We build imaging equipment to order for libraries and archives. Several customers now ask for an automated book scanning frame for bound manuscripts that are too fragile to open flat.

1. Ten a year, each for a single customer. Orders will differ in detail, and worn parts must be replaceable for many years.
2. Books weigh up to 15 kg and are up to 90 mm thick. Leaves run from 150 mm wide by 230 mm high to 250 by 300 mm. A book must never be opened wider than 110 degrees while it is photographed.
3. One page at a time is enough. The page must be flat from 25 mm off the fold outward, and nothing may touch the side being photographed.
4. With 10 mm of margin all round, we need 500 pixels per inch on the largest page and 650 on the smallest.
5. Customers supply lamps and a digital back: 39 megapixels, 49 x 37 mm sensor, four M3 threads at 76 x 68 mm, 12 V, 12 W, FireWire 800. The host computer speaks RS-232.
6. A standing operator turns the leaves, with the fold 850 to 1000 mm above the floor. The machine's own moves may take 5 s a page.
7. Any powered part that comes onto an open page may push with no more than 50 N. It must stay put if power or air fails, and lift away by hand.
8. An emergency stop within reach must halt everything, and nothing may restart by itself.
9. Surfaces that carry a binding must not mark leather.
10. In use it must fit a space 2.6 m long, 1.0 m deep and 2.4 m high, weigh no more than 160 kg, and stand level on old floors.
11. The room has 230 V at 10 A and clean, dry air at 6 bar in 6 mm tube.

We have mills, lathes, saws, welding and assembly benches. Outside suppliers do castings, mouldings, sheet metal, grinding, printing, finishing and circuit boards.

The designer's answer:

**What the brief fixes**

The book's 15 kg is 147 N. It may rest on both sides of the opening or almost wholly on one, so each side is sized for all of it. The back gives √(39,000,000 / (49 × 37)) = 147 pixels per mm of sensor, which links page size to camera distance.

**Opening the book only part way**

1. *A V cradle with one camera.* A flat bed under an overhead camera needs 180 degrees of opening, so it loses. Two cameras over a glass V keep the angle, but the glass presses on the writing. I set the left support at 43 degrees and the right leaf at 37, which leaves the book open at 100. One camera sees only left-hand pages; the others need a second pass with the book turned end for end.

2. *The left support backs away as leaves gather on it.* Its 150 mm slide takes 150 × sin 43° = 102 mm of book. A Tr8 x 1.5 screw moves it 0.0075 mm per full step, much less than a leaf. A second screw and a link tilt it down about 28 degrees for loading.

3. *The right leaf is set by hand.* It changes once per book, so a motor earns nothing. Two slotted stays are squeezed by M8 knobs. With the whole book on the leaf at its flattest, each stay must hold about 49 N. A knob turned with 1 N m clamps with 1 / (0.2 × 0.008) = 625 N, and one face at friction 0.15 holds 94 N.

Felt covers both boards, 12 mm on the left and 6 mm on the right.

**Holding a page from behind**

4. *A hollow suction wedge, the platen.* It comes down over the left stack and the operator lays the next leaf on it. It is 375 mm square, 24 mm thick at the heel and 4.3 at the tip, with a felt lip. There are 192 holes of 0.8 mm. The first row lies 10 mm behind the tip, about 18 mm from the fold when the tip is fully home.

 Beside a centred 150 x 230 page 132 holes stay open. At 0.05 bar they draw 132 × 0.5 mm² × 91 m/s × 0.65, about 235 l/min; the ejector is rated at 300. The hose's loss deepens the vacuum it must pull, so its flow there has to be read from its curve. Holes of 1 mm would draw about 370 and lose the suction on small pages.

5. *Three angles that work together.* The face lies at 48 degrees, square to a camera rail at 42. The underside lies at 45, and the whole platen frame slides at 45 to follow the fold, so it moves parallel to the underside. The platen's own stroke runs at 53 degrees, so it lifts off the stack instead of dragging across it.

6. *Air lifts it, weight lowers it.* A Tr12 x 3 screw would have to turn at 4000 rpm for 200 mm/s, and it could crush a binding. A 38 mm low-friction cylinder lifts with 1021 mm² × 0.15 MPa = 153 N. The moving 5.7 kg or so gives 5.7 × 9.81 × sin 53° = 45 N down the stroke, and no air ever adds to it. A piloted holding valve keeps the platen up when power fails.

**Enough pixels on every page**

7. *The camera travels.* The smallest page with margins is 250 mm high and fits at 1:5.1, giving 730 pixels per inch. A camera fixed for the largest page would give it about 570. With a 150 mm lens, 600 mm of travel covers about 1:3 to 1:7. The lower buffer leaves about 32 mm between the camera's nose and the end of the right leaf at any tilt.

8. *The back shifts 25 mm.* One frame of the largest page needs 270 / 37 = 1:7.3 and gives 510 pixels per inch, with almost nothing in hand. Two stitched frames cover 49 x 62 mm of image, so the height decides: 320 / 49 = 1:6.53, or 570 pixels per inch. A 16 mm cylinder makes the shift. Rise and focus have their own screws.

**Six screws and what they carry**

Moving masses are estimates. Torques assume 35 to 40 % efficiency for sliding screws and 90 % for the ball screw.

| Axis | Working load | Rated push | Torque at that push | Motor, holding |
|---|---|---|---|---|
| Shift | 61 N, the book's sideways thrust | 100 N | 0.068 N m | 0.1 N m |
| Lift | 125 N in the link | 500 N | 0.6 N m | 1.9 N m |
| Reach | 15 kg × sin 45°, 104 N | 300 N | 0.36 N m | 1.2 N m |
| Travel | 15 kg × sin 42°, 98 N | 600 N | 0.53 N m | 1.9 N m |
| Rise | 9 kg × cos 42°, 66 N | 200 N | 0.16 N m | 0.42 N m |
| Focus | lens and standard | 200 N | 0.16 N m | 0.42 N m |

The travel's 20 x 5 ball screw would run back under the camera's weight, so its motor has a 1 N m spring brake. The Tr12 x 3 and Tr8 x 2 screws hold by friction above about 0.09, the shift's Tr8 x 1.5 above about 0.06.

Each screw except those for rise and focus is located by two bearings at its drive end, and its tail floats in a third. Miniature blocks are rated at 4.6 kN and size 15 blocks at 11.4 kN.

**A frame for ten different customers**

9. *Slotted 6063 profile.* A welded steel frame would be heavier and need machining after welding. Slots also let boxes, clips and posts move from order to order. M12 levelling feet stand 110 mm out from the four legs, on outriggers of 12 mm plate. With all the weight on two of them, each plate bears (142 + 15) × 9.81 / 2 × 0.09 = 69 N m, or 36 MPa.

**Making it without tooling**

- Profile is sawn and drilled in jigs, with M8 threads in the cores whose ends are bolted.
- Plates are 6061, laser cut; holes that matter are drilled or reamed afterwards. Stage, carriage walls, bulkhead and focus motor plate also get milled edges, because those edges set the camera and its drives square.
- Bearing housings are milled 6061. Each seat is bored to a shoulder, from one side.
- The platen body is milled with open ducts, then closed by a bonded 1 mm 5052 sheet.
- Cases and boxes are folded from 1.5 mm 5052 and powder coated.
- Belt guard, gear guard and cable hood are sintered nylon: hollow shapes with no mould to pay off.
- Motors, guides, screws, optics and air parts are bought.

**Wiring, hoses and stopping**

Three stacked cases hold the supplies, six stepper drivers and the control boards. The round connectors of each lead have their own size and pin count, so no plug fits another lead's socket. Images leave by a separate screened cable. The suction hose hangs in a loop in front, to pay out the platen's stroke.

The two-channel stop cuts motors and valves and closes the brake. Only its reset button closes the relay again, and a separate start then homes the axes. Shift, lift and reach run only while the platen is withdrawn, so they cannot squeeze a book against it.

**Order of assembly and service**

1. Load slot nuts and connector screws into the profiles; join base, legs and short posts.
2. Fit the lower guides, the bench-built lift column and the shift slides.
3. Hang the left support and stand the left posts.
4. Lower in the camera rail with its screw and carriage; fit the right leaf.
5. Fit the platen frame. Its end plates and post angles have wide holes, so the fixed bars settle on their guide blocks before tightening.
6. Add camera head, cases, air set and cables; home the axes and check the stops.

Covers, guards and motors come off with ordinary screws.

**Check against the brief**

The model that follows still lacks the changes that I call for below with "must", among them the hinged platen and the shift's force limit. They hold up its release.

- Ten a year, with replaceable parts: met for made parts, as none needs a mould or die of its own; how long the bought ones stay on sale has to be asked of their makers.
- 15 kg: met by the loads above. 90 mm thick: met, 102. Opening: met, 100 degrees as set with the support raised, and 109 with the right leaf clamped at its flattest stop. The slots in the stays start 104 mm from their pins, so that the leaf stops at 28 degrees: 180 − 43 − 28 = 109. Slots from 93 mm would let it down to 26, which gives 111. With the support lowered the book opens wider, so the controller must block the shutter then; that lock isn't shown yet.
- Flat from 25 mm: the first holes lie at about 18, but flatness on stiff vellum is to be tested. Nothing on the side being photographed: met during the exposure, but the platen then comes down on that page for the next leaf; whether the buyer allows that has to be asked.
- Resolution: 570 and 730 pixels per inch by geometry; sharpness on these tall posts is to be tested.
- Customer's back: met, with M3 holes at 76 x 68 mm, FireWire 800 and 36 W at 12 V against 12 W. Host: its socket is drawn, the board's RS-232 circuit isn't yet.
- Fold height: met, about 900 mm, rising to about 965 with a thick right-hand stack.
- Machine moves: 1.9 + 0.5 + 1.9 = 4.3 s at the set speeds; the sinking speed, which weight alone drives, is to be tested.
- Push on the page: 45 N along the stroke, but missed square to the page if the support is set too high. The underside then wedges at 8 degrees and, at friction 0.3, presses with 45 / (sin 8° + 0.3 × cos 8°), about 100 N. The platen must hinge at its heel and lie on stops by its own weight, so that a high page tips it up and bears at most about 5.7 × 9.81 × cos 45° = 40 N; whether it settles square to the camera again has to be tested. Its pivots and stops have still to be worked out, and so has a new hold for the piston rod, whose joint is screwed into the heel. The bump at 200 mm/s is to be tested. Holding and lifting by hand: provided, to be tested for slow leakage.
- Emergency stop: in reach, 0.74 m up on the front sole bar; only the relay's manual reset allows a restart. Halting is met for travel, whose 1 N m brake faces 98 × 0.005 / 2π = 0.08 N m, but not shown for the platen. Its weight needs only 45 / 1021 = 0.044 MPa, so air trapped at 0.15 MPa can drive a rising platen on. That run has to be worked out, and the platen regulator set lower to shorten it. Halting is to be tested on shift, lift, reach, rise and focus, which only thread friction holds; to be tested on the camera back too. Its two-coil valve has a closed centre, which traps the air when power is cut: at 50 mm/s, and with about 20 ms for the valve to close, the air is shut in after 50 × 0.02 = 1 mm. A single-coil valve would return the back by up to 25 mm. How far the back creeps on trapped air has to be tested.
- Soft surfaces: felt; marking of leather is to be tested.
- Space: met, about 2.31 x 0.96 x 2.12 m of the 2.6 x 1.0 x 2.4 with every axis at its worst end.
- Mass: 142 kg estimated, to be weighed. Levelling: met, with about 30 mm of adjustment at each foot.
- Mains: met, the inlet's fuse is 6.3 A against 10 A. Air: the regulator and fittings suit 6 bar and 6 mm tube; whether that tube can feed the ejector has to be worked out.

Weak spots, which stay open:

- A side push of 142 × 9.81 × 0.45 / 1.943 = 323 N at the tallest posts tips the stand, against the 250 N with which tall equipment is usually tried. Feet under the legs would give only 142 × 9.81 × 0.34 / 1.943 = 244 N. How well the weight is centred has to be measured, and the feet may catch a toe, so they must be marked.
- The shift can press on a spine at a crawl with about 100 × 0.1 / 0.068 = 147 N, over twice the heaviest book's 61 N, with its driver set to the motor's own 1 A. Otherwise only the operator's setting and the stop limit it. This is why its motor is so small: one of 0.65 N m would press with about 960 N. The drive must get a force limit, such as a sprung nut with a switch, which the model lacks. The push left on a spine or a hand has to be measured, and the motor may stall more often.
- No axis has an encoder, so a stalled motor loses its count until it is homed; how the controller notices a stall must be worked out.
- The camera's rails and screw are longer than its travel uses.

design.py (build123d, millimetres) builds the pieces and their assembly, and ends with product, the parts list, where each made piece names the folder of its shop programs. Part 1 of 6:

FILE: design.py
"""Rare-book imaging stand: a V cradle, a suction platen on the left incline and a bellows camera on the right one."""
import math
from contextlib import contextmanager
from functools import cache
from itertools import product as every

from build123d import *


X, Y, Z = Vector(1, 0, 0), Vector(0, 1, 0), Vector(0, 0, 1)
SIDES = (-1, 1)


def pm(half, mid=0):
    """The two values that lie half to either side of mid."""
    return (mid - half, mid + half)


def grid(x, y, z):
    """All points with these coordinates; each is a number or several."""
    return [Vector(*p) for p in every(*(v if isinstance(v, (tuple, list)) else (v,) for v in (x, y, z)))]


def row(count, pitch, mid=0):
    return [mid + (k - (count - 1) / 2) * pitch for k in range(count)]


def rectangle(us, vs, radius=0):
    return [(us[0], vs[0], radius), (us[1], vs[0], radius), (us[1], vs[1], radius), (us[0], vs[1], radius)]


def sin(degrees):
    return math.sin(math.radians(degrees))


def cos(degrees):
    return math.cos(math.radians(degrees))


def tan(degrees):
    return math.tan(math.radians(degrees))


# Screws and their holes, by thread size
PITCH = {3: 0.5, 4: 0.7, 5: 0.8, 6: 1, 8: 1.25, 10: 1.5, 12: 1.75, 16: 1.5, 18: 1.5}
TAP_DRILL = {3: 2.5, 4: 3.3, 5: 4.2, 6: 5, 8: 6.8, 10: 8.5, 12: 10.2, 16: 14.5, 18: 16.5}
CLEARANCE = {3: 3.4, 4: 4.5, 5: 5.5, 6: 6.6, 8: 9}
FINE = {6: 0.75, 8: 1, 12: 1}
SINK_RATIO = 2.24  # ISO 10642 head over thread

# Standard parts
CAP_HEAD = {3: (5.5, 2.5), 4: (7, 3), 5: (8.5, 4), 6: (10, 5), 8: (13, 6)}  # diameter, key
BUTTON_HEAD = {3: (5.7, 2), 4: (7.6, 2.5), 5: (9.5, 3), 6: (10.5, 4), 8: (14, 5)}
BEARINGS = {686: (6, 8.2, 13, 5), 608: (8, 12.5, 22, 7), 6002: (15, 20.4, 32, 9)}  # bore, inner ring, outside, width
SEAT_GRIP, JOURNAL_FIT, END_FLOAT = 0.01, 0.006, 1  # seats are M7, locating journals k5, tails g6 and free by the float
KEEPER_OUT, KEEPER_TAP, KEEPER_ANGLE = 3.8, 7.5, {686: 90, 608: 60, 6002: 45}
FLAT = 0.5  # depth of the flats on shafts
BUSH_D, BUSH_FLANGE, BUSH_L = 10, 0.8, 6
MINI_H, MINI_BLOCK_L, MINI_HOLES, MINI_PITCH, MINI_SEAT = 16, 42, (10, 12.5), 40, 5.5  # miniature 15 guide; holes: half pitch along, across
GUIDE_H, GUIDE_BLOCK_L, GUIDE_HOLES, GUIDE_PITCH, GUIDE_SEAT = 28, 61.4, 13, 60, 9.7  # size 15 guide
SHORT_GUIDE_L, CAMERA_GUIDE_L = 212, 1260
BACK_RAIL_L, SHORT_RAIL_L, LIFT_RAIL_L, PLATEN_RAIL_L = 80, 200, 240, 480
NEMA17_HOLES, NEMA23_HOLES = 15.5, 23.57  # half the hole square
MITRE_MODULE, MITRE_TEETH, MITRE_FACE, MITRE_MOUNT, MITRE_SET = 1, 20, 4, 20, 3.5  # mounting distance; set screw from the hub's back
PULLEY_TEETH, BELT_PITCH, BELT_W, BELT_Z = 20, 3, 9, 12
PULLEY_D = PULLEY_TEETH * BELT_PITCH / math.pi - 0.76
NUT_HOLES = 8 * sin(45)  # Tr8 flanged nut, holes on a circle of 16
BUFFER_D, BUFFER_CORE_D, BUFFER_H = 20, 16, 20
SMALL_BUFFER_T, SMALL_BUFFER_W, SMALL_BUFFER_H, SMALL_CORE_L, SMALL_BUFFER_SCREWS = 2, 28, 15, 12, pm(7)  # the pad covers a miniature block's end
DOWEL_D, DOWEL_L, DIAMOND_SHANK, DIAMOND_D = 4, 16, 4.02, 3.94
SWITCH_L, SLEEVE_L, SHORT_SLEEVE_L = 30, 10, 6

# Profile, 40 series with slot 8
CELL, SLOT_W, LIP, SLOT_DEEP, CORE_D, PROFILE_R = 40, 8.2, 4.5, 12.4, 6.8, 3
CORE_TAP, SHORT_CORE_TAP, KEY_HOLE = 26, 14, 7  # M8 depth in the cores; holes through which the connector screws are tightened
THIN, MEDIUM, THICK, HEAVY = 6, 8, 10, 12  # plate thicknesses

# Base
BASE_L, BASE_W, BASE_TOP = 1330, 720, 640
OUTER_Y, SIDE_Y, INNER_Y = BASE_W / 2, BASE_W / 2 - CELL / 2, BASE_W / 2 - CELL
RAIL_Z, RAIL_BOTTOM = BASE_TOP - CELL, BASE_TOP - 2 * CELL
LOW_SLOT_Z, HIGH_SLOT_Z = pm(CELL / 2, RAIL_Z)
LEG_X, LEG_BOTTOM, FOOT_OUT = (CELL, BASE_L - CELL), 62, 110  # the feet stand so far out from the legs, against tipping
LEFT_X, MID_X, RIGHT_X = CELL / 2, 295, BASE_L - CELL / 2  # posts
LEFT_TOP, MID_TOP, RIGHT_TOP = 1845, 1440, 1943
VERTEX_RAIL_X, FOOT_TIE_X, STAY_X, HIGH_TIE_Z = 702, 829, 1061, 1555
SOLE_L, SOLE_TOP, PAD_X = 810, BASE_TOP + HEAVY, (105, 492, 667)
BRACE_Z, BRACE_H, BRACE_HOLE, BRACE_PITCH, BRACE_SCREWS = 914, 51, 33, 48.5, pm(19)
BRACE_SPAN = MID_X - LEFT_X
RIGHT_Y, NUB_H, POST_FOOT_Z = 181, 40, (20, 62, 101)
VERTEX_X, VERTEX_Y, VERTEX_TOP = VERTEX_RAIL_X + CELL / 2, 300, 896
GUSSET_FOOT_X, GUSSET_FOOT_SCREWS = VERTEX_X + 1.5 * CELL, pm(17)
STAY_Y, STAY_TOP, CLAMP_Z, STAY_PLATE_SCREWS = 221, 905, 958, (-72, -112)
CLEAT_Z, DRIVER_Z = 1627, 1151

# Cradle; along each board x runs out from its pivot and z is square to its face
PIVOT_Z, SUPPORT_X, BOARD_Y, BAR_Y = 920, 684, 240, 250
SUPPORT_SLOPE, LEAF_SLOPE = 43, 37
PAD_T, SUPPORT_PAD_T, BOOK_KG = 6, 12, 15
LEAF_L, LEAF_TOP, LEAF_BOTTOM, LEAF_BOARD, LEAF_SCREWS = 356, -9, -39, (-12, 328), (18, 121, 229, 310)
LEAF_END_SCREWS = (335, 349)
SUPPORT_TOP, SUPPORT_BAR_TOP, SUPPORT_BOTTOM, SUPPORT_BAR_L, SUPPORT_BOARD, SUPPORT_SCREWS = 2, -8, -42, 525, (-20, 346), (20, 125, 235, 325)
EXTENSION, EXTENSION_Z, EXTENSION_SCREWS = (400, 962), (-70, -22), (480, 510)
LINK_PIN, LINK_BAR_SCREWS, LINK_Y = (439, -58), pm(12), -6  # the link's pin on the support; the link's inner face
STAY_PIN, STAY_SLOT, STAY_W = (285, -27), (104, 341), 28  # the slot's start keeps the book from opening past 110 degrees

# Cradle shift: rods and screw on the horizontal slide
SLIDE_Z, SLIDE_H, SLIDE_ENDS, ROD_Y, ROD_Z, ROD_D = 869, 46, (393, 742), 271, 17, 8
TAIL_L, ROD_SEAT, HEAD_SCREWS, TAIL_SCREWS = 36, 12, pm(14), pm(10)
SLIDE_GAP = 1.5  # between the support's bars and the slide bars
SLIDE_Y = BAR_Y + SLIDE_GAP + MEDIUM / 2
BLOCK_Y = (SLIDE_Y + MEDIUM / 2 - ROD_Y, VERTEX_Y - CELL / 2 - ROD_Y)  # the end blocks' faces, from the rods
ROD_SPAN = (SLIDE_ENDS[0] + TAIL_L - ROD_SEAT, SLIDE_ENDS[1] - CELL + ROD_SEAT)
TRAY, TRAY_SCREWS, TRAY_T = (410, 700), (430, 555, 680), 2
WHEEL_HUB, WHEEL_RIM = (16, 10), (40, 14)  # diameter, end
SHIFT_MOTOR_X, SHIFT_PLATE_T, SHIFT_PLATE_SCREWS = 774, 5, (708, 736)
PIVOT_POST_Y, PIVOT_POST_W, PIVOT_POST_FOOT, TIE_SCREWS_Z = (261, 284), 24, 644, (655, 735)
SHIFT_SWITCH = Vector(SUPPORT_X + 6, PIVOT_POST_Y[0] - 1, SLIDE_Z - 12)
TIE_Y, SHIFT_BLOCK_X, CROSS_Z, CROSS_SCREWS = INNER_Y - GUIDE_H, 385, 655, (385, 410, 438)  # lower guides
BUSH_KEEPERS = pm(ROD_Z + 7.5 + KEEPER_OUT)
SHIFT_RANGE = SHORT_GUIDE_L - GUIDE_BLOCK_L

# Support lift; x is measured from the screw, z from the floor
LIFT_X, CHANNEL_X, CHANNEL_Y, CHANNEL_Z, CHANNEL_WALL = 330, (-14, 36), 30, (125, 767), 5
SEAT_H, HOUSING_L, TAIL_HOUSING_L, HOUSING_SCREWS = CHANNEL_X[1] - CHANNEL_WALL, 24, 12, pm(18)  # bearing housings
SLIDER_Z, SLIDER_PIN, SLIDER_X = 705, -30, (-12, SEAT_H - MINI_H)
LIFT_RANGE = LIFT_RAIL_L - MINI_BLOCK_L
LIFT_RAIL_Z = SLIDER_Z - LIFT_RANGE / 2
LIFT_MOTOR_X, PULLEY_Z = -45, 115
WEB_Y, WEB_SCREWS, WEB_LOW_Z = 180, (-140, -50, 50, 140), 680
LIFT_BOX_SCREWS = grid(22, -CHANNEL_Y, (162, 182))

# Platen frame; x runs up the incline from the book's gutter, z is square to it
GUTTER_X, FRAME_SLOPE, PLATEN_SLOPE, CAMERA_SLOPE = 688, 45, 53, 42
PAGE_SLOPE = 90 - CAMERA_SLOPE
FIXED_BAR, FIXED_Z, REACH_Z, REACH_BLOCKS = (360, 1236), (14, 46), 30, (395, 900)
CHEEK_Y, CHEEK_Z, CHEEK_NOSE_Z, CHEEK_END = (210, 220), (16, 86), (4, 78), 196
FIXED_Y = (CHEEK_Y[1] + MINI_H, CHEEK_Y[1] + MINI_H + HEAVY)
REACH_RANGE = (-25, SHORT_RAIL_L - MINI_BLOCK_L - 25)
REACH_RAILS = [x - sum(REACH_RANGE) / 2 for x in REACH_BLOCKS]
ANGLE_LEG, ANGLE_REACH, ANGLE_H, ANGLE_BOLT = 110, 45, 64, (-29, 20)  # the angles on the posts
REACH_MOTOR_X, REACH_MOTOR_Z, REACH_SCREW_Z = 1181, -50, FIXED_Z[0] + SEAT_H
REACH_SHOULDER = REACH_MOTOR_X - MITRE_MOUNT - SLEEVE_L - HOUSING_L
NUT_BAR_X, NUT_BAR_SCREWS = 958, (50, 64)
REACH_SWITCH, REACH_CLIP = Vector(NUT_BAR_X + REACH_RANGE[0] + 1, -60, REACH_SCREW_Z - 16), Vector(0, -225, -MEDIUM)
WIDE_HOLE = {5: 6.5, 6: 7.5}  # the fixed bars settle on their guide blocks before these screws are tightened
GEAR_GUARD_SCREWS = grid(36, pm(29), 0)
PILLAR_L = FIXED_Z[0] - MEDIUM - REACH_MOTOR_Z

# Platen and cylinder; x runs up the cylinder's axis from its foot under the gutter
STROKE_FOOT, BARREL, BARREL_D, STROKE = (4, 0, -37), (865, 1345), 40, 380
TOP_BAR_SCREWS = grid((BARREL[1] + 8, BARREL[1] + 32), 0, -4)
PLATEN_RAIL, PLATEN_BLOCKS = (587, 0), (750, 805)
PLATEN_HEEL, PLATEN_L, PLATEN_T, FACE_T, PLATEN_LIP_T, WEDGE = (754, 12), 375, 24, 1, 2, 3
PLATEN_TIP = PLATEN_T - PLATEN_L * tan(WEDGE)
PLATEN_Y, FACE_TILT = CHEEK_Y[0] - MINI_H - THIN, PLATEN_SLOPE - PAGE_SLOPE
EAR_FLOAT = 1  # the front ear locates the platen; the rear one slides on shoulder screws, so much each way
PLATEN_SIDES = (EAR_FLOAT - PLATEN_Y, PLATEN_Y)
ROD_SEAT_X, ROD_SEAT_W, FLOATING_JOINT_L = PLATEN_HEEL[0] - 2.5, 30, 40  # the floating joint's seat in the heel, square to the rod
PLATEN_SCREWS, HOSE_PORT, RELIEF_PORT = grid((-70, -115), 0, -10), (-80, -12), (80, -12)
DUCTS, DUCT_X, DUCT_W, DUCT_DEEP, DUCT_R = row(8, 42), (6 - PLATEN_L, -46), 32, 2.2, 9
SUCTION_D, SUCTION_X = 0.8, row(12, 26, 153 - PLATEN_L)  # so fine that the holes beside a small page do not spoil the suction
MANIFOLD, MANIFOLD_Y, MANIFOLD_DEEP = (-58, -34), pm(PLATEN_Y - 15), 17

# Camera rail; x runs up from its lower end, z from its underside
BEAM_FOOT, BEAM_L, BEAM_Y, BEAM_H = (826, 622), 1440, 135, 3 * CELL
TROUGH_Y, BEAM_OUT, BEAM_SLOTS = BEAM_Y - CELL / 2, BEAM_Y + CELL / 2, row(3, CELL, BEAM_H / 2)
CAMERA_GUIDE_X, END_PLATE_T, HANGER_SPAN = BEAM_L - CAMERA_GUIDE_L / 2, 15, 52
BALL_Y, BALL_Z, BALL_THREAD, BALL_JOURNAL, PILLOW_L, TAIL_PILLOW_L = 78, BEAM_SLOTS[1], (240, 1424), 40, 28, 14
BULKHEAD_X, FOOT_ANGLE, BEAM_CLIP_X = 150, (40, 65), 42
TRAVEL_RANGE = (-125, 475)  # the lower buffer keeps the camera clear of the leaf at any angle, and of a book on it
LIMIT_X = 1230  # the carriage homes onto the zone switch, which only the under plate trips and holds on up to the top buffer
COUPLING_GUARD_SCREWS = (-7, pm(12))

# Carriage; x from the riser's axis
CARRIAGE_X, DECK, DECK_Z, TRAVEL_BLOCKS = 762, (-37, 203), BEAM_H + GUIDE_H, (-6, 172)
WALL_X, WALL_Y, WALL_BOTTOM, WALL_SCREWS = (CELL / 2 + GUIDE_H, 150), 108, -3, (-80, -30, 30, 80)
UNDER_PLATES, RISER_WINDOW = ((DECK[0], 83), (142, 200)), ((-24, WALL_X[0] - 2), pm(44))
RISE_BLOCKS, RISE_SCREW_X = (45, 112), 118
CARRIAGE_BOX_AT = Vector(25, -105, 0)
LIMIT_SWITCH, RISE_SWITCH = Vector(25, -107, BEAM_SLOTS[0] - 7), Vector(WALL_X[0] - 9, CELL / 2, 30)  # faces, which their targets pass sideways
RISE_RANGE = (SHORT_GUIDE_L - GUIDE_BLOCK_L - RISE_BLOCKS[1] + RISE_BLOCKS[0]) / 2

# Camera head; z from the riser's top
HEAD_Z, RISER_L, STAGE, STAGE_Y = 297, 350, (-113, 223), 50
GUSSET, GUSSET_H, GUSSET_SCREWS, RISER_SCREWS = (-65, 94), 70, (-45, 80), (-10, -60)
SHELF, SHELF_Z, SHELF_SCREWS = (53, 143), -49, (62, 84)
FOCUS_RAIL, FOCUS_BLOCK_X, FOCUS_SCREW, FOCUS_MOTOR_X = (59, -22), 70, (18, 32), 182
FOCUS_RANGE = pm((SHORT_RAIL_L - MINI_BLOCK_L) / 2, FOCUS_RAIL[0] - FOCUS_BLOCK_X)
SLEDGE_H, FRONT_X, LENS_Z, PLEATS, FOCAL_LENGTH = 20, 46, 160, 19, 150
LENS_HOLE, LENS_THREAD, LENS_SPIGOT, LENS_BOARD_T, LENS_RECESS = 34.6, 32.5, 7, 3, 52  # shutter size 0
STANDARD_CLIPS = grid(-HEAVY / 2, -CELL, (-100, -82))
BELLOWS_HALVES, BELLOWS_FRAME_T = (52, 71), 4
FRONT_FRAME_SCREWS, REAR_FRAME_SCREWS = grid(0, pm(44), pm(44)), grid(0, pm(30), pm(66))

# Camera back; x from the rear standard's face, z from the lens axis
BACK_Y, BACK_FOOT, BACK_STROKE, BACK_RAIL_Y, BACK_CYLINDER_Y = 75, -277, 25, 55, -60
SLIDE_FACE = HEAVY + MINI_H
SENSOR, SENSOR_DEEP = (49, 37), 2
APERTURE = rectangle(pm(28), pm((SENSOR[1] + BACK_STROKE) / 2 + 1), 4)  # clears the sensor at both ends of its stroke
TRAP, TRAP_SCREWS, SEAL_T = rectangle(pm(38), pm(43), 3), grid(0, 0, pm(37.5)), 7  # the slide squeezes the felt to 6
BACK_CHEEK_SCREWS, BACK_PLATE_X, BACK_PLATE_SCREWS = (45, -75), 86, (-90, -255)
SENSOR_SCREWS, BACK_VALVE_AT = grid(0, pm(38), pm(34)), Vector(0, -35, -210)
DATA_PORT, DATA_SCREWS, DATA_PLUG_L = Vector(24, 5, -43), grid(pm(11), 0, 0), 32  # IEEE 1394b with screw lock
REPEATER_AT, REPEATER_SCREWS, REPEATER_PORTS = (-80, LOW_SLOT_Z), grid(pm(43), 0, 0), grid(pm(17), 0, 24)

# Folded sheet
GAUGE, BEND_R, CLINCH_HOLE, PANEL_HOLE = 1.5, 1.5, 5.4, 16.2

# Electronics cases; x and y from the middle of the floor's underside
CASE_AT, CASE_L, CASE_W, CASE_LIP, LOW_CASE, HIGH_CASE = Vector(1240, -235, 100), 344, 170, 20, 117, 138
CASE_END, CHASSIS_TOP = CASE_L / 2, GAUGE + THIN
COVER_SCREWS, COVER_SCREW_Z, STACK_SCREWS = row(3, 144), 12, grid(pm(146), pm(65), 0)
FAN_Z, FAN_HOLES, FAN_T, GUARD_T = 60, pm(35.75), 25, 9
SOCKETS = {  # y, z in the right end
    "Supply": {"24 V": (-23, 35), "48 V": (6, 35), "switches": (35, 35), "stop": (66, 35)},
    "Driver": {**{axis: (y, 85) for axis, y in zip(("focus", "rise", "travel", "shift", "lift", "reach"), row(6, 26))},
               "48 V": (-39, 22), "steps A": (7, 52), "steps B": (39, 52)},
    "Control": {"carriage": (-45, 22), "24 V": (-13, 22), "control box": (19, 22), "host": (49, 22)}}
CONNECTORS = {  # GX shell and pins: no plug fits the socket of another lead
    "host": (16, 3), "48 V": (16, 4), "focus": (16, 5), "rise": (16, 6), "shift": (16, 7), "lift": (16, 8), "reach": (16, 9), "travel": (16, 10),
    "24 V": (20, 5), "switches": (20, 6), "stop": (20, 7), "carriage": (20, 9), "control box": (20, 10), "steps A": (20, 12), "steps B": (20, 14)}
SHELLS = {16: (11.5, 19, 7.5, 12, 13.2, 19, 40), 20: (13, 24, 8.5, 13.5, 17, 23.5, 45)}  # thread length, flange, back, solder cups, bore; the plug's ring and length
INLET_AT, INLET_CUT, SIGNAL_AT, SIGNAL_CUT = (-55, 55), (27.5, 47.5), (-45, 108), (41, 13)
CAMERA_SWITCH_AT = (-66, 80)
MOTOR_SUPPLY_AT, MOTOR_SUPPLY_SCREWS = Vector(-27, 19, 0), grid(pm(75), pm(25), 0)
LOGIC_SUPPLY_AT, LOGIC_SUPPLY_SCREWS = Vector(-48, -60, 0), grid(pm(38.5), 0, 0)
RELAY_AT, RELAY_SCREWS, EARTH_AT = Vector(115, 25, 0), grid(0, pm(41), 0), Vector(105, -64, 0)
TRAY_EARTH_AT = (-10, 85)
DRIVERS_AT, DRIVER_SCREWS = grid(row(6, 44, -8), 0, 0), grid(0, pm(56), 0)
CONVERTER_AT, CONVERTER_SCREWS = Vector(-86, 35, 0), grid(pm(27.5), 0, 0)
BOARD_T, BOARD_LIFT, LOAD_TERMINALS = 1.6, 10, row(7, 11)
BOARDS = {  # middle in the case, length, width, connectors
    "Controller board": (Vector(55, 0, 0), 120, 100, {"steps": (-10, -42), "inputs": (-10, 42), "host": (54, 18), "supply": (54, -18), "outputs": (-54, -18)}),
    "Output board": (Vector(-82, -44, 0), 100, 60, {"loads": (0, 23), "supply": (-44, 0), "signals": (44, 0)})}

# Boxes: a folded pan on standoffs; z runs out from the back plate
BOXES = {  # length, width, standoff length, standoffs, terminal strip, grommets (x, y, z, outward)
    "Control box": (136, 149, 50, grid(pm(59), pm(50), 0), Vector(22, -42, 0), [(68, -30, 20, X), (68, 30, 20, X)]),
    "Switch box": (112, 170, 65, grid(pm(46), pm(75), 0), Vector(10, -30, 0), [(56, -55, 30, X)]),
    "Lift box": (69, 79, 40, grid((0, 26), pm(28), 0), Vector(8, 0, 0), [(-16, -39.5, 18, -Y), (-16, 39.5, 18, Y)]),
    "Carriage box": (113, 80, 40, grid(pm(45), 0, 0), Vector(0, 22, 0), [(-15, 0, 41.5, Z), (25, 0, 41.5, Z), (56.5, -22, 18, X)])}
STRIP_SCREWS, STRIP_H = grid(pm(19), 0, 0), 14
CONTROL_BOX_AT, SWITCH_BOX_AT, LIFT_BOX_AT = (289, 747.5), (-299, 559), (47.5, 172)
ROCKER_CUT, BUTTON_CUT, ROCKER_AT, BUTTON_AT, LIT_ROCKERS = (13, 19.2), (14, 26), (-39, -34.5), (36, 43.5), row(3, 42, 4)
VALVE_AT, VALVE_SCREWS, UNIONS = Vector(2, 9.5, 0), grid(pm(17), 0, 0), [(-26, 1), (11, 1), (-4, -1)]  # unions: x, top or bottom
HOLDER_AT, HOLDER_SCREWS = Vector(-18, 8, 0), grid(pm(12), 0, 0)  # the holding valve
SWITCH_BOX_CLIPS, DATA_CLIP = grid(-BOXES["Switch box"][0] / 2, pm(58), 7), Vector(42, 18, 0)
STOP_X, STOP_TRAVEL, STOP_SCREWS = 580, 5, [Vector(-45, -12, 0), Vector(45, 12, 0)]  # on the front sole bar, under the operator's hands
STOP_H, MUSHROOM_AT, RESET_AT = 53, Vector(-14, 0, 0), Vector(32, -12, 0)
HOOD, HOOD_H, HOOD_SCREWS, LIMIT_SCREWS = (75, 144), 52, (88, 120), grid(21, 0, (-10, -27))

# Air set; y, z on the left leg
REGULATOR_AT, SUCTION_VALVE_AT, EJECTOR_AT, AIR_PLATE_Z = (-270, 532), (-344, 450), (-300, 286), (365, 520)
REDUCER_AT = (-281, 415)  # the platen regulator
AIR_SCREWS = {REGULATOR_AT: grid(0, pm(13), -14), REDUCER_AT: grid(0, pm(10), -13), SUCTION_VALVE_AT: grid(0, 0, pm(35)), EJECTOR_AT: grid(0, pm(72), -11)}
G_EIGHTH = (9.73, 0.907)  # G1/8 diameter and pitch

# Cables
TIES = {(LEFT_X, -1): (0, (1250, 1105)), (LEFT_X, 1): (180, (1300, 975)), (MID_X, -1): (90, (1345, 975))}  # post: the bundle's side, heights
LOOM_Y, LOOM_Z, CLIP_REACH, CLIP_T = -125, RAIL_BOTTOM - 12.8, 18.5, 2
SMALL_CLIP_REACH, SMALL_CLIP_T = 10, 1
RAIL_CLIPS = grid(CELL, pm(80), LOW_SLOT_Z)  # on the left cross rail: they keep the reach motor's cable off the lift column
REACH_BOW = 60  # the cylinder's tubes and switch leads bow out in front of the medium post, as slack for the reach
LOOM = ("control box", "air", "lift", "shift", "travel", "stop", "reach")


# ---- Features that many pieces share ----

SUB = Mode.SUBTRACT
STANDING = (Align.CENTER, Align.CENTER, Align.MIN)
PLATE, PROFILE, SHEET = "aluminium 6061-T6", "aluminium 6063-T6", "aluminium 5052-H32"
BLACK, POWDER, BRIGHT = "#38373d anodised aluminium", "#232226 paint", "aluminium"
PIECES = {}
HOLE_TABLES = {}
_holes = []


def made(name, material=PLATE, finish=BLACK, **more):
    """Enters a made piece in the parts list, and keeps the table of its machined holes."""
    PIECES[name] = {"folder": name.lower().replace(" ", "_"), "material": material, "finish": finish, **more}

    def enter(function):
        @cache
        def build():
            _holes.clear()
            part = function()
            HOLE_TABLES[name] = list(_holes)
            return part
        build.piece = name
        return build
    return enter


def bought(name, sold_as, finish=None, material=None, grams=None, threads=None, **more):
    """Enters a bought piece in the parts list."""
    entry = {"bought": sold_as, "finish": finish, "material": material, "grams": grams, "threads": threads, **more}
    PIECES[name] = {key: value for key, value in entry.items() if value}
    return cache


def thread(d, points, way, length, male=False, pitch=None):
    return [{"male": male, "d": d, "pitch": pitch or PITCH[d], "from": list(p), "to": list(p + way * length)} for p in points]


def facing(point, way=Z, along=None):
    """A place at the point whose z is way and whose x is along."""
    return Location(Plane(origin=point, x_dir=along or (Y if abs(way.X) > 0.5 else X), z_dir=way))


def block(xs, ys, zs, mode=Mode.ADD):
    with Locations((min(xs), min(ys), min(zs))):
        Box(*(abs(b - a) for a, b in (xs, ys, zs)), align=Align.MIN, mode=mode)


def boss(d, way, points, length, mode=Mode.ADD):
    with Locations(*[facing(p, way) for p in points]):
        Cylinder(d / 2, length, align=STANDING, mode=mode)


def outline(corners):
    """A face through the corners (u, v) or (u, v, radius)."""
    points, ends, edges = [Vector(c[0], c[1]) for c in corners], [], []
    for k, (corner, p) in enumerate(zip(corners, points)):
        radius = corner[2] if len(corner) > 2 else 0
        back, on = (points[k - 1] - p).normalized(), (points[(k + 1) % len(points)] - p).normalized()
        half = back.get_angle(on) / 2
        reach = radius / tan(half)
        ends.append((p + back * reach, p + on * reach))
        if radius:
            edges.append(Edge.make_three_point_arc(ends[-1][0], p + (back + on).normalized() * (radius / sin(half) - radius), ends[-1][1]))
    edges += [Edge.make_line(a[1], b[0]) for a, b in zip(ends, ends[1:] + ends[:1]) if (a[1] - b[0]).length > 1e-6]
    return Face(Wire(edges))


def hexagon(across_flats):
    return [(across_flats / math.sqrt(3) * cos(a), across_flats / math.sqrt(3) * sin(a)) for a in range(0, 360, 60)]


def prism(way, span, corners, mode=Mode.ADD):
    """Extrudes an outline over the span along X (corners are y, z), Y (x, z) or Z (x, y)."""
    plane = Plane.YZ if way == X else Plane.XZ if way == Y else Plane.XY
    extrude(Pos(way * min(span)) * (plane * outline(corners)), amount=abs(span[1] - span[0]), dir=way, mode=mode)


def turned(corners, mode=Mode.ADD):
    """Revolves a section of (diameter, z) or (diameter, z, radius) about Z."""
    revolve(Plane.XZ * outline([(c[0] / 2, *c[1:]) for c in corners]), Axis.Z, mode=mode)


def ring(inner, outer, z0, z1, edge=0.3):
    turned([(inner, z0), (outer - 2 * edge, z0), (outer, z0 + edge), (outer, z1 - edge), (outer - 2 * edge, z1), (inner, z1)])


def _hole(section, way, points, **entry):
    tool = Solid.revolve(Plane.XZ * outline([(d / 2, z) for d, z in section]), 360, Axis.Z)
    with Locations(*[facing(p, way) for p in points]):
        add(tool, mode=SUB)
    _holes.extend({"at": p, "along": way, **entry} for p in points)


def _tip(d, depth, blind):
    return [(d, depth), (0, depth + (d / 2 / tan(59) if blind else 0))]


def drill(d, way, points, depth, blind=False, ream=False):
    """Plain or reamed holes from their mouths along way; depth is the wall's thickness unless they are blind."""
    mouth = [(d + 0.6, 0), (d, 0.3)] if ream else [(d, 0)]
    end = [(d, depth), (d - 0.2, depth), *_tip(d - 0.2, depth + 0.5, True)] if ream and blind else _tip(d, depth, blind)
    _hole([(0, 0), *mouth, *end], way, points, d=d, depth=depth, blind=blind, ream=ream)


def clear(size, way, points, depth):
    drill(CLEARANCE[size], way, points, depth)


def sink(size, way, points, depth):
    d, head = CLEARANCE[size], SINK_RATIO * size
    _hole([(0, 0), (head, 0), (d, (head - d) / 2), *_tip(d, depth, False)], way, points, d=d, depth=depth, blind=False, sink=head)


def tap(size, way, points, depth, blind=True, fine=False):
    """Tapped holes; a blind one is drilled three pitches deeper than its thread."""
    pitch, core = (FINE[size], size - FINE[size]) if fine else (PITCH[size], TAP_DRILL[size])
    drilled = depth + 3 * pitch * blind
    end = [(core, depth), *_tip(core, drilled, True)] if blind else [(0, depth)]
    _hole([(0, 0), (size, 0), (size, depth), *end], way, points, d=core, depth=drilled, blind=blind, tap=size, tap_depth=depth, pitch=pitch)


def tap_through(size, way, points, depth, fine=False):
    tap(size, way, points, depth, False, fine)


def switch_hole(way, points, depth):
    """M8 x 1, as on all proximity switches of that size."""
    tap_through(8, way, points, depth, fine=True)


def bore(d, way, points, depth, seat=False):
    """Flat-bottomed bores; a seat is bored to size and has a lead-in."""
    mouth = [(d + 0.8, 0), (d, 0.4)] if seat else [(d, 0)]
    _hole([(0, 0), *mouth, (d, depth), (0, depth)], way, points, d=d, depth=depth, bore=True, seat=seat)


# ---- Standard parts ----

SCREW_LENGTHS = {}
for kind, standard, sizes in (("Cap screw", "ISO4762", "M3x6 M3x8 M3x10 M3x12 M3x16 M3x20 M3x30 M3x35 M4x6 M4x8 M4x10 M4x12 M4x16 M4x20 M4x40 M4x45 M4x55 M4x60 M5x14 M5x16 M5x20 M5x25 M5x30 M6x20 M6x30 M8x20 M8x30"),
                              ("Button screw", "ISO7380", "M3x8 M4x6 M4x8 M4x12 M6x12 M6x16 M6x20 M6x25 M8x16 M8x25 M8x60"),
                              ("Flat screw", "ISO10642", "M3x10 M3x16 M4x10 M4x20 M5x20 M6x30 M6x40 M8x30")):
    for size in sizes.split():
        bought(f"{kind} {size}", f"{standard} {size}", "blackened steel" if kind == "Cap screw" else "zinc steel")
        SCREW_LENGTHS[f"{kind} {size}"] = int(size.split("x")[1])


def shank(d, length, lead):
    return [(0, -length), (d - 2 * lead, -length), (d, lead - length)]


def make_cap_screw(d, length):
    head, key = CAP_HEAD[d]
    with BuildPart() as p:
        turned([*shank(d, length, min(0.12 * d, 0.6)), (d, 0), (head, 0), (head, 0.9 * d), (0.9 * head, d), (0, d)])
        prism(Z, (0.45 * d, d), hexagon(key), SUB)
    return p.part


def make_button_screw(d, length):
    (head, key), high = BUTTON_HEAD[d], 0.55 * d
    with BuildPart() as p:
        turned([*shank(d, length, min(0.12 * d, 0.6)), (d, 0), (head, 0), (head, 0.15 * high), (0.9 * head, 0.4 * high), (0.45 * head, high), (0, high)])
        prism(Z, (0.4 * high, high), hexagon(key), SUB)
    return p.part


def make_flat_screw(d, length):
    head = SINK_RATIO * d
    with BuildPart() as p:
        turned([*shank(d, length, 0.1 * d), (d, (d - head) / 2), (head, 0), (0, 0)])
        prism(Z, (-0.44 * d, 0), hexagon(BUTTON_HEAD[d][1]), SUB)
    return p.part


@bought("Set screw M3x5", "ISO4026 M3x5")
def make_set_screw():
    with BuildPart() as p:
        turned([*shank(3, 5, 0.36), (3, 0), (0, 0)])
        prism(Z, (-1.5, 0), hexagon(1.5), SUB)
    return p.part


SCREW_LENGTHS["Keeper screw"] = 6


@bought("Keeper screw", "flanged button screw M4 x 6, flange 9.4, with thread lock", "zinc steel", "alloy steel", threads=thread(4, grid(0, 0, 0), -Z, 6, male=True))
def make_keeper_screw():
    with BuildPart() as p:
        add(make_button_screw(4, 6))
        Cylinder(4.7, 0.8, align=STANDING)
    return p.part


for length in (8, 35, 40, 70):
    bought(f"Shoulder screw 8x{length}", f"shoulder screw 8 x {length}, thread M6 x 9, 12.9, with thread lock", "stainless steel", "alloy steel",
           threads=thread(6, grid(0, 0, -length), -Z, 9, male=True))


def make_shoulder_screw(length):
    with BuildPart() as p:
        turned([*shank(6, length + 9, 0.6), (6, -length), (7.37, -length), (7.97, 0.3 - length), (7.97, 0), (13, 0), (13, 5), (12, 5.5), (0, 5.5)])
        prism(Z, (2.2, 5.5), hexagon(4), SUB)
    return p.part


@bought("Shoulder screw 5x8", "shoulder screw 5 x 8, thread M4 x 8, 12.9, with thread lock", "stainless steel", "alloy steel", threads=thread(4, grid(0, 0, -8), -Z, 8, male=True))
def make_small_shoulder_screw():
    with BuildPart() as p:
        turned([*shank(4, 16, 0.4), (4, -8), (4.98, -8), (4.98, 0), (9, 0), (9, 3.6), (8.2, 4), (0, 4)])
        prism(Z, (1.5, 4), hexagon(3), SUB)
    return p.part


@bought("Dowel 4x16", "ISO2338 4x16")
def make_dowel():
    with BuildPart() as p:
        ring(0, DOWEL_D, 0, DOWEL_L, 0.4)
    return p.part


@bought("Diamond pin 4x16", "diamond locating pin, head 3.94 x 8, press shank 4 p6 x 8, hardened and ground", "ground steel", "alloy steel")
def make_diamond_pin():
    with BuildPart() as p:
        turned([(0, 0), (DIAMOND_SHANK - 0.8, 0), (DIAMOND_SHANK, 0.4), (DIAMOND_SHANK, DOWEL_L / 2), (DIAMOND_D, DOWEL_L / 2),
                (DIAMOND_D, DOWEL_L - 0.4), (DIAMOND_D - 0.8, DOWEL_L), (0, DOWEL_L)])
        for side in SIDES:  # relieved toward the round dowel, so that the distance between the two may be 0.1 out
            prism(Z, (DOWEL_L / 2, DOWEL_L), [(side * x, y) for x, y in ((0.5, 2), (1.4, 0), (0.5, -2), (3, -2), (3, 2))], SUB)
    return p.part


for size in (4, 6, 8):  # the spring ball keeps the nut where it is set, in upright slots too; the ball is left out
    bought(f"Slot nut M{size}", f"T-slot nut with spring ball for profile, slot 8, M{size}, steel", "zinc steel", "mild steel", 13, thread(size, grid(0, 0, 1.2), -Z, 7.6))


def make_slot_nut(size):
    half = [(4.35, -6.4), (6.75, -4), (6.75, 0), (3.9, 0), (3.9, 1.2)]
    with BuildPart() as p:
        prism(X, (-8, 14), half + [(-y, z) for y, z in reversed(half)])
        Hole(size / 2)
    return p.part


for size in BEARINGS:
    bought(f"Bearing {size} inner ring", f"BEARING {size}")
    bought(f"Bearing {size} outer ring", f"BEARING {size}")


def make_inner_ring(size):
    inside, middle, _, width = BEARINGS[size]
    with BuildPart() as p:
        turned(rectangle((inside, middle), (0, width)))
    return p.part


def make_outer_ring(size):
    _, middle, outside, width = BEARINGS[size]
    with BuildPart() as p:
        ring(middle + 0.1, outside, 0, width)
    return p.part


def keepers(size):
    radius = BEARINGS[size][2] / 2 + KEEPER_OUT
    return [Vector(side * radius * cos(KEEPER_ANGLE[size]), side * radius * sin(KEEPER_ANGLE[size]), 0) for side in SIDES]


def bearing_seat(size, count, at, way):
    _, _, outside, width = BEARINGS[size]
    bore(outside - SEAT_GRIP, way, [Vector(at)], count * width, seat=True)
    if count == 2:
        tap(4, way, [(facing(at, way) * Pos(p)).position for p in keepers(size)], KEEPER_TAP)


@bought("Flanged bush", "polymer flanged plain bush 8 x 10 x 6", "dark grey plastic", "acetal (POM)", 0.5)
def make_flanged_bush():
    with BuildPart() as p:
        turned([(8.05, -BUSH_L), (BUSH_D - 0.6, -BUSH_L), (BUSH_D + 0.03, 0.5 - BUSH_L), (BUSH_D + 0.03, 0), (15, 0), (15, BUSH_FLANGE), (8.05, BUSH_FLANGE)])
    return p.part


BUFFER = f"stop buffer {BUFFER_D} x {BUFFER_H}, rubber bonded on a steel bush, countersunk for M6"


@bought("Buffer", BUFFER, "black rubber", "rubber")
def make_buffer():
    with BuildPart() as p:
        ring(BUFFER_CORE_D, BUFFER_D, 0, BUFFER_H, 0.5)
    return p.part


@bought("Buffer core", BUFFER, "zinc steel", "mild steel")
def make_buffer_core():
    hole, head = CLEARANCE[6], SINK_RATIO * 6
    with BuildPart() as p:
        turned([(hole, 0), (BUFFER_CORE_D, 0), (BUFFER_CORE_D, BUFFER_H), (head, BUFFER_H), (hole, BUFFER_H - (head - hole) / 2)])
    return p.part


@made("Small buffer", "rubber", "black rubber")
def make_small_buffer():
    """The face that the block meets lies on x = 0, at the rail's end."""
    with BuildPart() as p:
        prism(X, (0, SMALL_BUFFER_T), rectangle(pm(SMALL_BUFFER_W / 2), (0, SMALL_BUFFER_H), 1))
    return p.part


@made("Small buffer core")
def make_small_buffer_core():
    with BuildPart() as p:
        block(pm(SMALL_CORE_L / 2), pm(SMALL_BUFFER_W / 2), (0, SMALL_BUFFER_H))
        sink(4, -Z, grid(0, SMALL_BUFFER_SCREWS, SMALL_BUFFER_H), SMALL_BUFFER_H)
    return p.part


def buffer_cores(length, mid):
    """Where the middles of the small buffers' cores lie along a rail."""
    return pm((length + SMALL_CORE_L) / 2 + SMALL_BUFFER_T, mid)


@bought("Home switch", "inductive proximity switch M8 x 1, 30 long, 24 V, 2 mm range on all metals", "stainless steel", "stainless steel", 15,
        thread(8, grid(0, 0, 0), Z, SWITCH_L - 2, True, FINE[8]))
def make_home_switch():
    with BuildPart() as p:
        turned([(0, 0), (7, 0), (8, 0.5), (8, SWITCH_L - 2), (5, SWITCH_L), (0, SWITCH_L)])
    return p.part


# ---- Profile rails and their blocks ----

def rail_section(waist, high, play=0):
    w, n = 7.5 + play, waist / 2 + play
    half = [(w, -play), (w, high * 0.45), (n, high * 0.58), (n, high * 0.68), (w, high * 0.8), (w, high + play)]
    return half + [(-y, z) for y, z in reversed(half)]


def mini_holes(length, mid=0):
    return row(length // MINI_PITCH, MINI_PITCH, mid)


def guide_holes(length, mid=0):
    return row((length - 12) // GUIDE_PITCH + 1, GUIDE_PITCH, mid)


for length in (BACK_RAIL_L, SHORT_RAIL_L, LIFT_RAIL_L, PLATEN_RAIL_L):
    bought(f"Miniature rail {length}", f"profile rail miniature 15, {length} long", "ground steel", "bearing steel", round(1.06 * length))
for length in (SHORT_GUIDE_L, CAMERA_GUIDE_L):
    bought(f"Guide rail {length}", f"profile rail 15, {length} long", "ground steel", "bearing steel", round(1.45 * length))


def make_miniature_rail(length):
    with BuildPart() as p:
        prism(X, pm(length / 2), rail_section(12.6, 10))
        with Locations(*grid(mini_holes(length), 0, 10)):
            CounterBoreHole(1.75, 3, 10 - MINI_SEAT)
    return p.part


def make_guide_rail(length):
    with BuildPart() as p:
        prism(X, pm(length / 2), rail_section(11, 15))
        with Locations(*grid(guide_holes(length), 0, 15)):
            CounterBoreHole(2.25, 3.75, 15 - GUIDE_SEAT)
    return p.part


@bought("Miniature block", "profile rail carriage miniature 15, standard, 4.61 kN", "ground steel", "bearing steel", 59,
        thread(3, grid(pm(MINI_HOLES[0]), pm(MINI_HOLES[1]), MINI_H), -Z, 4.5))
def make_miniature_block():
    with BuildPart() as p:
        block(pm(13.5), pm(16), (4, MINI_H))
        block(pm(MINI_BLOCK_L / 2), pm(15.5), (4, MINI_H - 0.6))  # end caps and wipers
        prism(X, pm(MINI_BLOCK_L), rail_section(12.6, 10, 0.05), SUB)
        boss(3, -Z, grid(pm(MINI_HOLES[0]), pm(MINI_HOLES[1]), MINI_H), 5, SUB)
    return p.part


@bought("Guide block", "profile rail carriage 15, standard, 11.4 kN", "ground steel", "bearing steel", 180,
        thread(4, grid(pm(GUIDE_HOLES), pm(GUIDE_HOLES), GUIDE_H), -Z, 5))
def make_guide_block():
    with BuildPart() as p:
        block(pm(19.7), pm(17), (4.3, GUIDE_H))
        block(pm(GUIDE_BLOCK_L / 2), pm(16.5), (4.3, GUIDE_H - 1.2))  # end caps and seals
        prism(X, pm(GUIDE_BLOCK_L), rail_section(11, 15, 0.05), SUB)
        boss(4, -Z, grid(pm(GUIDE_HOLES), pm(GUIDE_HOLES), GUIDE_H), 5, SUB)
    return p.part


# ---- Stepper motors: flange on z = 0, shaft along +z ----

MOTORS = {  # sold as; NEMA size, body length, shaft diameter and length, rear shaft, grams
    "Shift motor": ("NEMA stepper motor 17, 42 x 28, D shaft 5, 0.1 N m, 1 A", 17, 28, 5, 24, 0, 170),  # weak, to spare the spine
    "Reach motor": ("NEMA stepper motor 23, 56 x 56, D shaft 8, 1.2 N m, 2.8 A", 23, 56, 8, 21, 0, 700),
    "Large motor": ("NEMA stepper motor 23, 56 x 76, double D shaft 8, 1.9 N m, 2.8 A", 23, 76, 8, 21, 12, 1050),
    "Rise motor": ("lead screw stepper motor 17 x 40, Tr8 x 2, 150 long, 0.42 N m", 17, 40, 8, 150, 0, 325),
    "Focus motor": ("lead screw stepper motor 17 x 40, Tr8 x 2, 300 long, 0.42 N m", 17, 40, 8, 300, 0, 375)}
NEMA = {17: (42.3, 22, 2, 8, 9, 26), 23: (56.4, 38.1, 1.6, 5, 14, 38)}  # side, pilot and its height, front and rear cap, rotor
BRAKE_SCREWS = [Vector(24 * cos(a), 24 * sin(a), 0) for a in (0, 120, 240)]
for name, (sold_as, size, length, shaft, out, rear, grams) in MOTORS.items():
    mounts = thread(3, grid(pm(NEMA17_HOLES), pm(NEMA17_HOLES), 0), -Z, 4.5) if size == 17 else thread(3, [p - Z * length for p in BRAKE_SCREWS], Z, 7) * bool(rear)
    bought(f"{name} caps", sold_as, "aluminium", "die-cast aluminium", round(0.15 * grams), mounts)
    bought(f"{name} stator", sold_as, "bright steel" if name in ("Shift motor", "Reach motor") else "black paint", "laminated steel", round(0.55 * grams))
    bought(f"{name} rotor", sold_as, "ground steel", "stainless steel 303", round(0.3 * grams), thread(8, grid(0, 0, 3), Z, out - 3, True, 2) * (out > 100))


def motor_outline(size, relieved=True):
    """The square body; a NEMA 23 has its corners cut away for the screw heads."""
    h = NEMA[size][0] / 2
    corner = [(h, h - 9.4), (h - 9.4, h - 9.4, 4.7), (h - 9.4, h)] if size == 23 and relieved else [(h, h - 4), (h - 4, h)]
    return [(c[0] * cos(a) - c[1] * sin(a), c[0] * sin(a) + c[1] * cos(a), *c[2:]) for a in range(0, 360, 90) for c in corner]


def make_motor_caps(name):
    _, size, length, shaft, _, rear_shaft, _ = MOTORS[name]
    _, pilot, pilot_h, front, rear, _ = NEMA[size]
    with BuildPart() as p:
        prism(Z, (-front, 0), motor_outline(size, False))
        prism(Z, (-length, rear - length), motor_outline(size))
        Cylinder(pilot / 2, pilot_h, align=STANDING)
        Hole(shaft / 2 + 0.03)
        if size == 17:
            boss(3, -Z, grid(pm(NEMA17_HOLES), pm(NEMA17_HOLES), 0), 5, SUB)
        else:
            boss(5.1, -Z, grid(pm(NEMA23_HOLES), pm(NEMA23_HOLES), 0), front, SUB)
        if rear_shaft:
            boss(3, Z, [at - Z * length for at in BRAKE_SCREWS], 8, SUB)
    return p.part


def make_motor_stator(name):
    size, length = MOTORS[name][1:3]
    front, rear, rotor = NEMA[size][3:]
    with BuildPart() as p:
        prism(Z, (rear - length, -front), motor_outline(size))
        Hole(rotor / 2 + 0.15)
    return p.part


def shaft_flat(d, span):
    block((d / 2 - FLAT, d), pm(d), span, SUB)


def make_motor_rotor(name):
    _, size, length, shaft, out, rear_shaft, _ = MOTORS[name]
    front, rear, rotor = NEMA[size][3:]
    with BuildPart() as p:
        ring(0, shaft, -length - rear_shaft, out, 0.5)
        ring(0, rotor, rear - length + 0.2, -front - 0.2)
        if out < 100:
            shaft_flat(shaft, (out - 15, out))
        if rear_shaft:
            shaft_flat(shaft, (-length - rear_shaft, -length))
    return p.part


for name in ("Rise motor", "Focus motor"):
    bought(f"{name} nut", MOTORS[name][0], "brass", "brass", 14,
           thread(8, grid(0, 0, -3.5), Z, 15, pitch=2) + thread(3, grid(pm(NUT_HOLES), pm(NUT_HOLES), 0), -Z, 3.5))


def make_flanged_nut():
    with BuildPart() as p:
        turned([(8, -3.5), (22, -3.5), (22, 0), (10.2, 0), (10.2, 11), (9.2, 11.5), (8, 11.5)])
        boss(3, -Z, grid(pm(NUT_HOLES), pm(NUT_HOLES), 0), 3.5, SUB)
    return p.part


# ---- Lead screws with machined ends: the shoulder for the locating bearings on z = 0, the thread along +z ----

LEAD_SCREWS = {  # diameter, lead, span between the bearings, journal diameter, drive end, tail; the nut's nose thread, body diameter and length
    "Shift": (8, 1.5, 303, 6, 82, 5, 12, 16, 30),  # ISO 2904: the journals lie within the thread's core
    "Lift": (12, 3, 600, 8, 50, 7, 18, 22, 25),
    "Reach": (12, 3, 205, 8, 46, 7, 18, 22, 25)}
NUT_NOSE, HUB_SEAT = 12, {6: 22, 8: 34}  # the nose goes in with thread lock; where the lock nut's thread ends, by journal
for name, (d, lead, length, journal, end, tail, nose, body_d, body_l) in LEAD_SCREWS.items():
    sold_as = f"lead screw Tr{d} x {lead}, thread {length - END_FLOAT} long, ends machined, with anti-backlash nut"
    bought(f"{name} screw", sold_as, "bright steel", "stainless steel 303", threads=thread(d, grid(0, 0, 0), Z, length - END_FLOAT, True, lead)
           + thread(journal, grid(0, 0, -HUB_SEAT[journal]), Z, journal + 3, True, FINE[journal]))
    bought(f"{name} nut", sold_as, "bright steel", "phosphor bronze",
           threads=thread(d, grid(0, 0, -NUT_NOSE), Z, NUT_NOSE + body_l, pitch=lead) + thread(nose, grid(0, 0, 0), -Z, NUT_NOSE, True, FINE.get(nose)))


def make_lead_screw(name):
    d, _, length, journal, end, tail = LEAD_SCREWS[name][:6]
    with BuildPart() as p:
        ring(0, journal, -end, 1, 0.5)
        boss(journal + JOURNAL_FIT, -Z, grid(0, 0, 0), 2 * tail)
        Cylinder(d / 2, length - END_FLOAT, align=STANDING)
        ring(0, journal - 2 * JOURNAL_FIT, length / 2, length + tail, 0.5)
        shaft_flat(journal, (-end, -HUB_SEAT[journal]))
    return p.part


for size in (6, 8):
    bought(f"Lock nut {size}", f"self-locking nut M{size} x {FINE[size]}, all metal, 5 high", "zinc steel", "steel", threads=thread(size, grid(0, 0, 0), Z, 5, pitch=FINE[size]))


def make_lead_nut(name):
    d, (nose, body_d, body_l) = LEAD_SCREWS[name][0], LEAD_SCREWS[name][6:]
    with BuildPart() as p:
        turned([(d, -NUT_NOSE), (nose - 1.6, -NUT_NOSE), (nose, 0.8 - NUT_NOSE), (nose, 0), (body_d, 0), (body_d, body_l - 1), (body_d - 2, body_l), (d, body_l)])
        for side in SIDES:
            block(pm(body_d), (side * (body_d / 2 - 1.5), side * body_d), (2, 10), SUB)  # spanner flats
    return p.part


for size in (5, 6, 8):
    bought(f"Mitre gear {size}", f"brass mitre bevel gear, module 1, 20 teeth, bore {size}", "brass", "brass", threads=thread(3, grid(8, 0, MITRE_SET), -X, 8 - size / 2))


def make_mitre_gear(shaft):
    """The hub's back lies on z = 0 and the cones' apex at the mounting distance."""
    m, cone = MITRE_MODULE, MITRE_MODULE * MITRE_TEETH / 2 / sin(45)
    toe, apex = 1 - MITRE_FACE / cone, Z * MITRE_MOUNT

    def on_cone(up, across, scale):
        return apex + Vector((cone + up) * sin(45), across, (up - cone) * cos(45)) * scale
    flank = [(-1.5 * m, 0.95 * m), (-0.6 * m, 0.88 * m), (0, 0.73 * m), (0.5 * m, 0.54 * m), (m, 0.31 * m)]
    tooth = flank + [(up, -across) for up, across in reversed(flank)]
    root = [on_cone(up * m, 0, scale) for up, scale in ((-2.5, 1), (-1.25, 1), (-1.25, toe), (-2.5, toe))]
    with BuildPart() as p:
        turned([(shaft, 0), (16, 0), (16, root[0].Z), *[(2 * r.X, r.Z) for r in root], (shaft, root[-1].Z)])
        with PolarLocations(0, MITRE_TEETH):
            add(Solid.make_loft([Wire.make_polygon([on_cone(*t, scale) for t in tooth]) for scale in (0.998, toe + 0.002)], ruled=True))
        boss(3, X, grid(0, 0, MITRE_SET), 9, SUB)
    return p.part


@made("Sleeve 6", finish=BRIGHT)
def make_sleeve_6():
    with BuildPart() as p:
        ring(0, 8, 0, SHORT_SLEEVE_L, 0.2)
        drill(6.1, Z, grid(0, 0, 0), SHORT_SLEEVE_L)
    return p.part


@made("Sleeve 8", finish=BRIGHT)
def make_sleeve_8():
    with BuildPart() as p:
        ring(0, 12, 0, SLEEVE_L)
        drill(8.1, Z, grid(0, 0, 0), SLEEVE_L)
    return p.part


@made("Sleeve 15", finish=BRIGHT)
def make_sleeve_15():
    with BuildPart() as p:
        ring(0, 20, 0, SLEEVE_L)
        drill(15.1, Z, grid(0, 0, 0), SLEEVE_L)
    return p.part

# ---- Frame ----

@cache
def profile_section(cells):
    """Cells of 40 side by side along x, each with a core and a slot in every outer face."""
    h, floor = CELL / 2, CELL / 2 - SLOT_DEEP
    half = [(SLOT_W / 2, h + 1), (SLOT_W / 2, h - LIP), (7.5, h - LIP), (7.5, h - 2), (11, h - 2), (11, 12.6), (floor - 1.6, floor)]
    slot = outline(half + [(-x, y) for x, y in reversed(half)])
    quarter = [(SLOT_DEEP + 1, floor - 2.6), (7.5, 11), (7.5, h - 2)]
    web = quarter + [(-x, y) for x, y in reversed(quarter)]
    with BuildSketch() as section:
        RectangleRounded(cells * CELL, CELL, PROFILE_R)
        for x in row(cells, CELL):
            with Locations((x, 0)):
                Circle(CORE_D / 2, mode=SUB)
                add([slot, Rot(Z=180) * slot], mode=SUB)
        for side in SIDES:
            add(Pos(side * (cells - 1) * h, 0) * Rot(Z=-90 * side) * slot, mode=SUB)
        with GridLocations(cells * CELL - 9, CELL - 9, 2, 2):
            Rectangle(5, 5, mode=SUB)
        for x in row(cells - 1, CELL):
            add(Pos(x, 0) * outline(web + [(-u, -v) for u, v in web]), mode=SUB)
    return section.sketch


def profile(cells, length, start=False, end=False):
    """A length along z, its cores tapped M8 at the start or the end."""
    extrude(profile_section(cells), amount=length, dir=Z)
    if start:
        tap_through(8, Z, grid(row(cells, CELL), 0, 0), CORE_TAP)
    if end:
        tap_through(8, -Z, grid(row(cells, CELL), 0, length), CORE_TAP)


CROSS_CORES = grid((LEFT_X, STAY_X, RIGHT_X), 0, (LOW_SLOT_Z, HIGH_SLOT_Z)) + grid(VERTEX_X - CELL, 0, HIGH_SLOT_Z) + grid(FOOT_TIE_X, 0, LOW_SLOT_Z)
SHORT_CORES = grid(VERTEX_X, 0, HIGH_SLOT_Z)
LEG_CORES = [x for leg in LEG_X for x in pm(CELL / 2, leg)]


@made("Long rail", PROFILE)
def make_long_rail():
    with BuildPart() as p:
        profile(2, BASE_L)
        drill(KEY_HOLE, Y, [Vector(c.Z - RAIL_Z, -CELL / 2, c.X) for c in CROSS_CORES + SHORT_CORES], CELL)
        drill(KEY_HOLE, -X, grid(CELL, 0, LEG_CORES), 2 * CELL)
    return p.part


@made("Cross rail", PROFILE)
def make_cross_rail():
    with BuildPart() as p:
        profile(2, 2 * INNER_Y, True, True)
        drill(KEY_HOLE, -X, grid(CELL, 0, pm(STAY_Y, INNER_Y)), 2 * CELL)
    return p.part


@made("Vertex rail", PROFILE)
def make_vertex_rail():
    with BuildPart() as p:
        profile(2, 2 * INNER_Y)
        drill(KEY_HOLE, Y, grid(CELL / 2, -CELL / 2, pm(VERTEX_Y, INNER_Y)), CELL)
        for way, z in ((Z, 0), (-Z, 2 * INNER_Y)):
            tap_through(8, way, grid(-CELL / 2, 0, z), CORE_TAP)
            tap_through(8, way, grid(CELL / 2, 0, z), SHORT_CORE_TAP)
    return p.part


@made("Cross tie", PROFILE)
def make_cross_tie():
    with BuildPart() as p:
        profile(1, 2 * INNER_Y, True, True)
    return p.part


@made("Leg", PROFILE)
def make_leg():
    with BuildPart() as p:
        profile(2, RAIL_BOTTOM - LEG_BOTTOM, True, True)
    return p.part


@made("Left post", PROFILE)
def make_left_post():
    with BuildPart() as p:
        profile(1, LEFT_TOP - SOLE_TOP, start=True)
        drill(KEY_HOLE, Y, grid(0, -CELL / 2, HIGH_TIE_Z - SOLE_TOP), CELL)
    return p.part


@made("Medium post", PROFILE)
def make_medium_post():
    with BuildPart() as p:
        profile(1, MID_TOP - SOLE_TOP, start=True)
    return p.part


@made("Right post", PROFILE)
def make_right_post():
    with BuildPart() as p:
        profile(1, RIGHT_TOP - BASE_TOP - NUB_H)
        drill(SLOT_W, Y, grid(0, -CELL / 2, beam_slot_z(RIGHT_X) - BASE_TOP - NUB_H), CELL)
    return p.part


@made("Vertex post", PROFILE)
def make_vertex_post():
    with BuildPart() as p:
        profile(1, VERTEX_TOP - BASE_TOP, True, True)
    return p.part


@made("Stay post", PROFILE)
def make_stay_post():
    with BuildPart() as p:
        profile(1, STAY_TOP - BASE_TOP, start=True)
    return p.part


@made("Foot plate")
def make_foot_plate():
    with BuildPart() as p:
        prism(Z, (-HEAVY, 0), [(-CELL, -CELL / 2, PROFILE_R), (CELL, -CELL / 2, PROFILE_R), (CELL, CELL / 2),
                               (25, FOOT_OUT + 25, 20), (-25, FOOT_OUT + 25, 20), (-CELL, CELL / 2)])
        sink(8, Z, grid(pm(CELL / 2), 0, -HEAVY), HEAVY)
        tap_through(12, Z, grid(0, FOOT_OUT, -HEAVY), HEAVY)
    return p.part


@bought("Levelling foot", "levelling foot M12 x 50, fixed steel base 50, 450 kg", "#c9b98a zinc steel", "zinc steel", 140, thread(12, grid(0, 0, 24), Z, 50, male=True))
def make_levelling_foot():
    with BuildPart() as p:
        turned([(0, 0), (50, 0), (50, 4), (22, 11), (16, 14), (12, 14), (12, 73), (10, 74), (0, 74)])
        prism(Z, (14, 24), hexagon(19))
    return p.part


bought("Leg gusset", "corner gusset 80 x 80 for profile 40, slot 8", BLACK, "aluminium", 130)
bought("Post gusset", "corner gusset 40 x 40 for profile 40, slot 8", BLACK, "aluminium", 55)


def make_gusset(size):
    """An open triangle with legs along x and z; its screws pass through windows in the strut."""
    hole = size / 2
    with BuildPart() as p:
        prism(Y, pm(17), [(0, 0), (size, 0), (size, THIN), (THIN, size), (0, size)])
        prism(Y, pm(17), [(THIN, THIN, 1), (size - 5, THIN, 1), (THIN, size - 5, 1)], SUB)
        for way, at in ((Z, X * hole), (X, Z * hole)):
            boss(CLEARANCE[6], way, [at], THIN, SUB)
            boss(13, way, [at + way * THIN], size, SUB)
    return p.part


@made("Sole bar")
def make_sole_bar():
    with BuildPart() as p:
        block((0, SOLE_L), pm(CELL / 2), (0, HEAVY))
        sink(8, Z, grid((LEFT_X, MID_X), 0, 0), HEAVY)
        clear(6, Z, grid(PAD_X, 0, 0), HEAVY)
        tap_through(6, Z, grid((LEFT_X + CELL, *(GUSSET_FOOT_X + x for x in GUSSET_FOOT_SCREWS)), 0, 0), HEAVY)
        tap_through(4, Z, moved(STOP_SCREWS, X * STOP_X), HEAVY)
    return p.part
